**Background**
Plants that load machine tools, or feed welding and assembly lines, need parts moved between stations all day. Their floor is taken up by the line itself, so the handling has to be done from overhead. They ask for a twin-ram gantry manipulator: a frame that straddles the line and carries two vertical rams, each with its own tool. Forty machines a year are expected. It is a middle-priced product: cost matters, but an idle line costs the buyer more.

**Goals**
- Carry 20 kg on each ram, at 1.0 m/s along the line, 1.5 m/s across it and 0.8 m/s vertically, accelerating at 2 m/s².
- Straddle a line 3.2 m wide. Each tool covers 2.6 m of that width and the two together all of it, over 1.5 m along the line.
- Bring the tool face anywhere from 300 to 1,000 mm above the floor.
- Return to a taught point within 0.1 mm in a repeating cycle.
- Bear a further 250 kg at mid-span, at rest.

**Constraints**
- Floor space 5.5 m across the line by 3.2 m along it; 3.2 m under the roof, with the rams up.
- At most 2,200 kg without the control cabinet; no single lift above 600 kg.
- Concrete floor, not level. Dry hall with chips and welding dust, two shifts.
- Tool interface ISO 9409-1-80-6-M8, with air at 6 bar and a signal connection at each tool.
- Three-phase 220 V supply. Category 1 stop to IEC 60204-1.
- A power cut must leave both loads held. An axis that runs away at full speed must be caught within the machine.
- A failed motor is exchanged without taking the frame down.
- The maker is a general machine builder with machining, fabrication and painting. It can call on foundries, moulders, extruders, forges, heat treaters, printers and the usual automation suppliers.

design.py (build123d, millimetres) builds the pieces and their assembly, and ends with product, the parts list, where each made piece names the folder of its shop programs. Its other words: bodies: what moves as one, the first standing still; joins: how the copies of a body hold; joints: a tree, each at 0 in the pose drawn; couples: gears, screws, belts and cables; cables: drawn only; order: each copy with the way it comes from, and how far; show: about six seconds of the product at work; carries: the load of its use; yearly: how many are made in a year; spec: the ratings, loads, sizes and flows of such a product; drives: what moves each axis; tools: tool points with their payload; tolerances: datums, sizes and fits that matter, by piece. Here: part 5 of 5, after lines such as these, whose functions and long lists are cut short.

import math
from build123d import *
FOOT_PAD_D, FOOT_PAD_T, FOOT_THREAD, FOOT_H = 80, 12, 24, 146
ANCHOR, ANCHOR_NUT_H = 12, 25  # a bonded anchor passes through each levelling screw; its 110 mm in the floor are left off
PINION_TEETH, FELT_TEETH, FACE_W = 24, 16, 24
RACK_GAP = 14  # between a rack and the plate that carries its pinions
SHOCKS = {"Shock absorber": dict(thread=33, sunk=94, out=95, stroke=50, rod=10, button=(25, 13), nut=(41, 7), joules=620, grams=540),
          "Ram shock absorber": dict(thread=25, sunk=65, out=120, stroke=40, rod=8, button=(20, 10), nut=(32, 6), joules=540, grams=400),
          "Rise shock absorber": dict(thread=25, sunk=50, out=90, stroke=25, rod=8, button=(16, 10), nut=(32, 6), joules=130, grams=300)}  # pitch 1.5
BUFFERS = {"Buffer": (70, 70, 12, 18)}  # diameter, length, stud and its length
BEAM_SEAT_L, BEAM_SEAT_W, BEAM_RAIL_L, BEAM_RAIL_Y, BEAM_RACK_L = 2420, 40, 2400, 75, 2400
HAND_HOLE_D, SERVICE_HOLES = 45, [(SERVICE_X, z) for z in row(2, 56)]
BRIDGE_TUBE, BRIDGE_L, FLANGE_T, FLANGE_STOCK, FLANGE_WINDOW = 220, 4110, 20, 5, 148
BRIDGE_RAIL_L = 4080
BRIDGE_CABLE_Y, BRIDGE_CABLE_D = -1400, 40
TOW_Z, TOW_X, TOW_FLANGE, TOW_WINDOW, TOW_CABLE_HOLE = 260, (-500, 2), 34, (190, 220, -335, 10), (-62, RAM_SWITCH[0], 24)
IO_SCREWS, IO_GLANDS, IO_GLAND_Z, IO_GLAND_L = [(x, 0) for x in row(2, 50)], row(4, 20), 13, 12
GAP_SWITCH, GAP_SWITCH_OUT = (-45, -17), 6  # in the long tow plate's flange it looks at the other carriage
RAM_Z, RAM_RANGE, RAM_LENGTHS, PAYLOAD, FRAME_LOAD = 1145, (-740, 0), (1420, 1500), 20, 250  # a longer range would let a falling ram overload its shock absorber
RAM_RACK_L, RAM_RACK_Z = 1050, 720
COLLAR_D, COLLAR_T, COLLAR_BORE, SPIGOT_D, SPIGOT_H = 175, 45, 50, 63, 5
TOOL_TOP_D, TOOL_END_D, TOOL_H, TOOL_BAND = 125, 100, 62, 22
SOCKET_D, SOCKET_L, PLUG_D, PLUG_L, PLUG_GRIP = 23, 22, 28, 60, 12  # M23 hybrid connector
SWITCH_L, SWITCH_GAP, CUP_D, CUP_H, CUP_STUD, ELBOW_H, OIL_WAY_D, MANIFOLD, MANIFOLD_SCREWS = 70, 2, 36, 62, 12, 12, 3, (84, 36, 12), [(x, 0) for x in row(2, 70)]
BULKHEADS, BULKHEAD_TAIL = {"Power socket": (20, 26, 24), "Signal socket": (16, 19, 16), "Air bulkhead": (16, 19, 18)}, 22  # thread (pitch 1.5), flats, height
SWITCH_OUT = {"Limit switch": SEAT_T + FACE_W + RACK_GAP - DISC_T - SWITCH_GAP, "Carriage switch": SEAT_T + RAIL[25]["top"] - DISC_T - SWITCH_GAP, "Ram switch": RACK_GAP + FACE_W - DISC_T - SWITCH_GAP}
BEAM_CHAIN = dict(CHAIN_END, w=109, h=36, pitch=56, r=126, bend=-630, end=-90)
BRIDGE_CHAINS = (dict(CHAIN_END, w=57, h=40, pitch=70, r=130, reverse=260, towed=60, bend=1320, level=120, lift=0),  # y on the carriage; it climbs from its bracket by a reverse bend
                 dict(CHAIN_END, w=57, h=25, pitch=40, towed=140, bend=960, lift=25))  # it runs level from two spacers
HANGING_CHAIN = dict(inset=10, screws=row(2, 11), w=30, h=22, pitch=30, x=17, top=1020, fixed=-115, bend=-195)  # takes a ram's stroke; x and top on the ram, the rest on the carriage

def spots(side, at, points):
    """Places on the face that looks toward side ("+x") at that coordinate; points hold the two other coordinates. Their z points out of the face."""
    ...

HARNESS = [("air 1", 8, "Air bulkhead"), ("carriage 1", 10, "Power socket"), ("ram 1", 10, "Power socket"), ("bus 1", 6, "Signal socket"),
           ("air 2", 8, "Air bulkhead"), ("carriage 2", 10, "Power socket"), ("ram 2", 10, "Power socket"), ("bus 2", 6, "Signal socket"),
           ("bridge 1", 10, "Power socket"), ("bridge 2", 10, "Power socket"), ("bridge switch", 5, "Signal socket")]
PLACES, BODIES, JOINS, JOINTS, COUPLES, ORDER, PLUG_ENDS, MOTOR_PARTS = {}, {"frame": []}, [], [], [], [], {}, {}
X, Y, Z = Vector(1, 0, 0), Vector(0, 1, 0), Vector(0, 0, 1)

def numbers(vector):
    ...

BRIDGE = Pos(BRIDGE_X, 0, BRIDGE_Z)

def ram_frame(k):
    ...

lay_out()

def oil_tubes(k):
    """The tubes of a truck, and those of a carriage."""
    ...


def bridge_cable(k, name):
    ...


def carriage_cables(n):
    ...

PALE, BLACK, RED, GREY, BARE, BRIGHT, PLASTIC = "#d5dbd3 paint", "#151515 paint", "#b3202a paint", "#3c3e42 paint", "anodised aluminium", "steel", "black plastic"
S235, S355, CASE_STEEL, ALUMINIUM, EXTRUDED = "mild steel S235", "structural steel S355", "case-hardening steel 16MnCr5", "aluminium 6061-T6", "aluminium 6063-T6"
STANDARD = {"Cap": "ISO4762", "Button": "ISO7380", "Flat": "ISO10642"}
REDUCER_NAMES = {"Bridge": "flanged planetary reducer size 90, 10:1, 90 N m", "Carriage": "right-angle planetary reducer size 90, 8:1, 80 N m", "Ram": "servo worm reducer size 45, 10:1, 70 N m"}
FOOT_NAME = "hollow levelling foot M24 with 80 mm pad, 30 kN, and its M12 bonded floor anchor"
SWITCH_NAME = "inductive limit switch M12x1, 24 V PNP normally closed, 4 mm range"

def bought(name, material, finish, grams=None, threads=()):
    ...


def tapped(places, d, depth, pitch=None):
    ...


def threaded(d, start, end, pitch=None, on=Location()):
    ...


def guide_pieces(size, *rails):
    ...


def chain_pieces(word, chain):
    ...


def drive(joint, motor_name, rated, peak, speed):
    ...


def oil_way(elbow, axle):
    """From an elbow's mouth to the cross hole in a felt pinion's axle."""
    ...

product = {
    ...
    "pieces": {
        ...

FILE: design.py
        **{f"{kind} reducer bearing": bought(REDUCER_NAMES[kind], "bearing steel 100Cr6", BRIGHT, 170) for kind in ("Bridge", "Carriage")},
        "Worm cover": bought(REDUCER_NAMES["Ram"], "aluminium A356", RED, 550),
        "Worm cover seal": bought(REDUCER_NAMES["Ram"], "rubber NBR", "black rubber", 10),
        "Wheel bearing": bought(REDUCER_NAMES["Ram"], "bearing steel 100Cr6", BRIGHT, 230),
        "Worm bearing": bought(REDUCER_NAMES["Ram"], "bearing steel 100Cr6", BRIGHT, 130),
        "Motor plug": bought("M23 hybrid servo plug, keyed, 630 V 30 A", "zinc", PLASTIC, 110, tapped(spots("-z", 0, [(0, 0)]), SOCKET_D, PLUG_GRIP, 1)),
        "Key": bought("parallel key DIN6885 A 6 x 6 x 20, steel C45", "steel C45", BRIGHT),
        **guide_pieces(30, "Beam rail"), **guide_pieces(25, "Bridge rail", "Short ram rail", "Long ram rail"),
        **{name: bought(f"helical rack, module 2.5, left hand, hardened and ground, {length} long", "steel C45", BRIGHT)
           for name, length in (("Beam rack", BEAM_RACK_L), ("Bridge rack", BRIDGE_RAIL_L), ("Ram rack", RAM_RACK_L))},
        "Felt pinion": bought("felt oiling pinion, module 2.5, 16 teeth, on its axle", "felt", "#d8cfb8 plastic", 12),
        "Felt axle": bought("felt oiling pinion, module 2.5, 16 teeth, on its axle", "steel C45", BRIGHT, 60, threaded(8, -FACE_W / 2 - RACK_GAP, -FACE_W / 2 - RACK_GAP - 12)),
        **chain_pieces("Beam chain", BEAM_CHAIN), **chain_pieces("Rear chain", BRIDGE_CHAINS[0]), **chain_pieces("Front chain", BRIDGE_CHAINS[1]), **chain_pieces("Hanging chain", HANGING_CHAIN),
        "Cable clamp": bought("twin clamp for an 8 mm tube and a 5 mm cable, M5", "PA6", PLASTIC),
        "Ram chain": bought("energy chain 44 x 28, pitch 44, with end brackets", "PA6-GF30", PLASTIC),
        "Levelling screw": bought(FOOT_NAME, "steel C45", "zinc steel", threads=threaded(FOOT_THREAD, FOOT_H - ANCHOR_NUT_H - 20, FOOT_PAD_T + 7)),
        "Floor anchor": bought(FOOT_NAME, "steel C45", "zinc steel"),
        "Floor pad": bought(FOOT_NAME, "cast iron", "blackened steel"),
        "Hole plug": bought("hole plug 36", "PA6", PLASTIC),
        **{name: bought(f"cable grommet {d}", "rubber EPDM", "black rubber") for name, d in (("Bridge grommet", BRIDGE_CABLE_D), ("Beam grommet", HAND_HOLE_D), ("Deck grommet", TOW_CABLE_HOLE[2]))},
        **{name: bought("cellular polyurethane buffer {} x {} with M{} stud, {} J".format(*BUFFERS[name][:3], joules), "TPU", "#d6d0bc plastic", grams, threaded(BUFFERS[name][2], 0, -BUFFERS[name][3]))
           for name, joules, grams in (("Buffer", 460, 250),)},
        **{name: bought(f"hydraulic shock absorber M{s['thread']}x1.5, stroke {s['stroke']}, {s['joules']} J in an emergency", "steel C45", "nickel", s["grams"], threaded(s["thread"], 0, -s["sunk"], 1.5))
           for name, s in SHOCKS.items()},
        "Earth lug": bought("tubular cable lug 16 mm2, M8", "copper", "nickel"),
        "Oil cup": bought("drip oiler 30 ml, M8, for 4 mm tube", "brass C360", "#4a3a34 plastic", 90, threaded(8, 0, -CUP_STUD)),
        "Oil elbow": bought("swivel elbow M8 for 4 mm oil tube", "brass C360", "brass", threads=threaded(8, 0, -8)),
        "Oil manifold": bought("oil manifold with a gun nipple and three metered outlets", ALUMINIUM, BLACK),
        "IO box": bought("fieldbus IO box 24 V 2 A, 8 channels, IP65", "aluminium A380", RED, 280, tapped(spots("-z", 0, IO_SCREWS), 5, 10)),
        "IO box lid": bought("fieldbus IO box 24 V 2 A, 8 channels, IP65", "aluminium A380", BLACK, 70),
        **{name: bought(SWITCH_NAME, "brass C360", "nickel", 35, threaded(12, 0, out - SWITCH_L, 1)) for name, out in SWITCH_OUT.items()},
        "Gap switch": bought("photoelectric switch M12x1, 24 V PNP normally closed, set to 300 mm", "brass C360", "nickel", 30, threaded(12, 0, GAP_SWITCH_OUT - SWITCH_L, 1)),
        **{name: bought(what, "brass C360", "nickel", grams, threaded(BULKHEADS[name][0], 0, -BULKHEAD_TAIL, 1.5)) for name, what, grams in (
            ("Power socket", "M23 hybrid servo panel socket, keyed, 630 V 30 A, M20x1.5", 70), ("Signal socket", "M12 panel socket, 8 poles, keyed, 30 V 2 A, M16x1.5", 30),
            ("Air bulkhead", "push-in bulkhead union for 8 mm air tube, 10 bar, M16x1.5", 30))},
        "Spacer": bought("spacer sleeve 16 x 8.4 x 50", S235, "blackened steel"),
        "Chain spacer": bought("spacer sleeve 10 x 5.3 x 25", S235, "blackened steel"),
        "Dowel 10x40": bought("hardened dowel pin 10 m6 x 40, steel, ISO 8734", "bearing steel 100Cr6", BRIGHT),
        "Stud M16x90": {"bought": "ROD M16x90"},
        "Thin nut M24": {"bought": "ISO4035 M24"},
        **{f"Nut M{d}": {"bought": f"ISO4032 M{d}"} for d in (5, 8, 16, 24)},
        **{f"Washer M{d}": {"bought": f"ISO7089 M{d}"} for d in (16, 24)},
        **{name: {"bought": f"{STANDARD[name.split()[0]]} {name.split()[2]}", "finish": "blackened steel" if name.startswith("Cap") else "zinc steel"} for name in PLACES if " screw M" in name}},
    "bodies": BODIES,
    "joins": JOINS,
    "joints": JOINTS,
    "couples": COUPLES,
    "tolerances": {"together": [["Bridge flange", "Truck plate"], ["End stop", "Trough beam"], ["End stop", "Plain beam"],
                                ["Ram stop", "Carriage plate"], ["Ram dog", "Short ram profile"], ["Ram dog", "Long ram profile"]]},
    # A pinion's radius is 31.8 mm. At 2 m/s2 with full payload the bridge asks about 2,100 N, a carriage 450 N and a rising ram 950 N, for under a second.
    # At full speed the motors run at 3,000, 3,600 and 2,400 rpm; the loads' inertia is 6, 10 and 1 times theirs.
    # The bridge has a motor at each end, and each gives half of its force; its drive names the near one only
    "drives": [drive("bridge", "bridge 1", 2860, 4300, 1000),  # its peak is limited to what the reducers bear
               *[drive(f"carriage {k}", f"carriage {k}", 620, 2200, 1500) for k in (1, 2)],
               *[drive(f"ram {k}", f"ram {k}", 850, 2200, 800) for k in (1, 2)]],  # a ram's peak is limited to what its worm gear bears
    "tools": [{"on": f"Tool flange-{k + 1}", "at": numbers(ram_frame(k).position - Z * (COLLAR_T + TOOL_H)), "payload_kg": PAYLOAD} for k in range(2)],
    "carries": [{"on": ["Tool flange-1", "Tool flange-2"], "newtons": round(2 * PAYLOAD * 9.81)}],
    # The control cabinet stands apart; every cable ends at a keyed socket in the trough beam's rear cap.
    # Supply rails, all from the cabinet: 3 x 220 V 25 A through the main contactor and a breaker each to six servo drives; 24 V 10 A, fused, for brakes, IO boxes and switches; air at 6 bar.
    # The cabinet's stop button makes a category 1 stop (IEC 60204-1): the drives brake at peak force, and after 0.3 s the safety relay drops the contactor, their torque and the brakes' 24 V.
    # Without power all six spring brakes close and each drive's relay shorts its motor: the brakes alone stop the bridge in 170 mm and a carriage in 270, and hold the rams.
    # Earth: 16 mm2 from the cabinet to the lug under the trough beam; the fourth core of each motor's cable earths its case, and with it the bridge and the carriages.
    # Each cable is tied to the end brackets of its chains.
    # bridge 1, bridge 2: hybrid cables (4 x 1 mm2, encoder pair, brake pair) from drives 1 and 2 (9 A, 27 A peak; brake output 24 V 0.7 A), which run as a gantry pair, to the motors inside the bridge's ends.
    # carriage 1, carriage 2: such cables from drives 3 and 4 (6 A, 18 A peak; brake output 24 V 0.5 A) to the carriage motors, encoders and brakes.
    # ram 1, ram 2: such cables from drives 5 and 6 (6 A, 18 A peak; brake output 24 V 0.7 A) to the ram motors, encoders and brakes.
    # bridge switch: 24 V and signal of the bridge's limit switch, to the controller's input 1.
    # bus 1, bus 2: 24 V 2 A and fieldbus to each carriage's IO box. Its inputs 1 and 2 read the carriage switch and the ram switch; its last cable serves the tool's socket.
    # Input 3 of the first box reads the gap switch: with the carriages within 300 mm of each other, the safety controller checks their closing speed as it does at a trip disc.
    # air 1, air 2: 8 mm tubes with air at 6 bar to the tool flanges. A tool carries its own valve, which the IO box switches through the socket.
    # Oil, in 4 mm tubes: cups drip to the felt pinions of trucks and carriages; manifolds, filled by gun, feed the trucks' front guide blocks, all those of the rams, and the rams' felt pinions.
    "cables": [*carriage_cables(0), *carriage_cables(1), *[bridge_cable(k, name) for k, (name, _, _) in enumerate(HARNESS[8:])], *oil_tubes(0), *oil_tubes(1)],
    "order": ORDER,
    "show": [{"move": {"bridge": 700, "carriage 1": -850, "carriage 2": -300}, "seconds": 1.4},
             {"move": {"ram 1": -550, "ram 2": -500}, "seconds": 1.1},
             {"move": {"ram 1": 0, "ram 2": 0}, "seconds": 1.1},
             {"move": {"bridge": 150, "carriage 1": -300, "carriage 2": -600}, "seconds": 1.2},
             {"move": {"ram 1": -450, "ram 2": -550}, "seconds": 1.1},
             {"move": {"bridge": 0, "carriage 1": 0, "carriage 2": 0, "ram 1": 0, "ram 2": 0}, "seconds": 1.1}],
    "spec": {"grams": 1900000,
             "loads": [{"on": "Bridge beam-1", "newtons": round(FRAME_LOAD * 9.81), "way": [0, 0, -1], "at": numbers(BRIDGE.position + Z * BRIDGE_TUBE / 2)}],
             "flows": [oil_way(2, 0), oil_way(4, 2)],  # a truck's and a ram's; the other oil and the air run in tubes, which stand under cables
             "volts": 220, "mates": [["Tool flange-1", "PCD 80"], ["Tool flange-2", "PCD 80"]]},
}
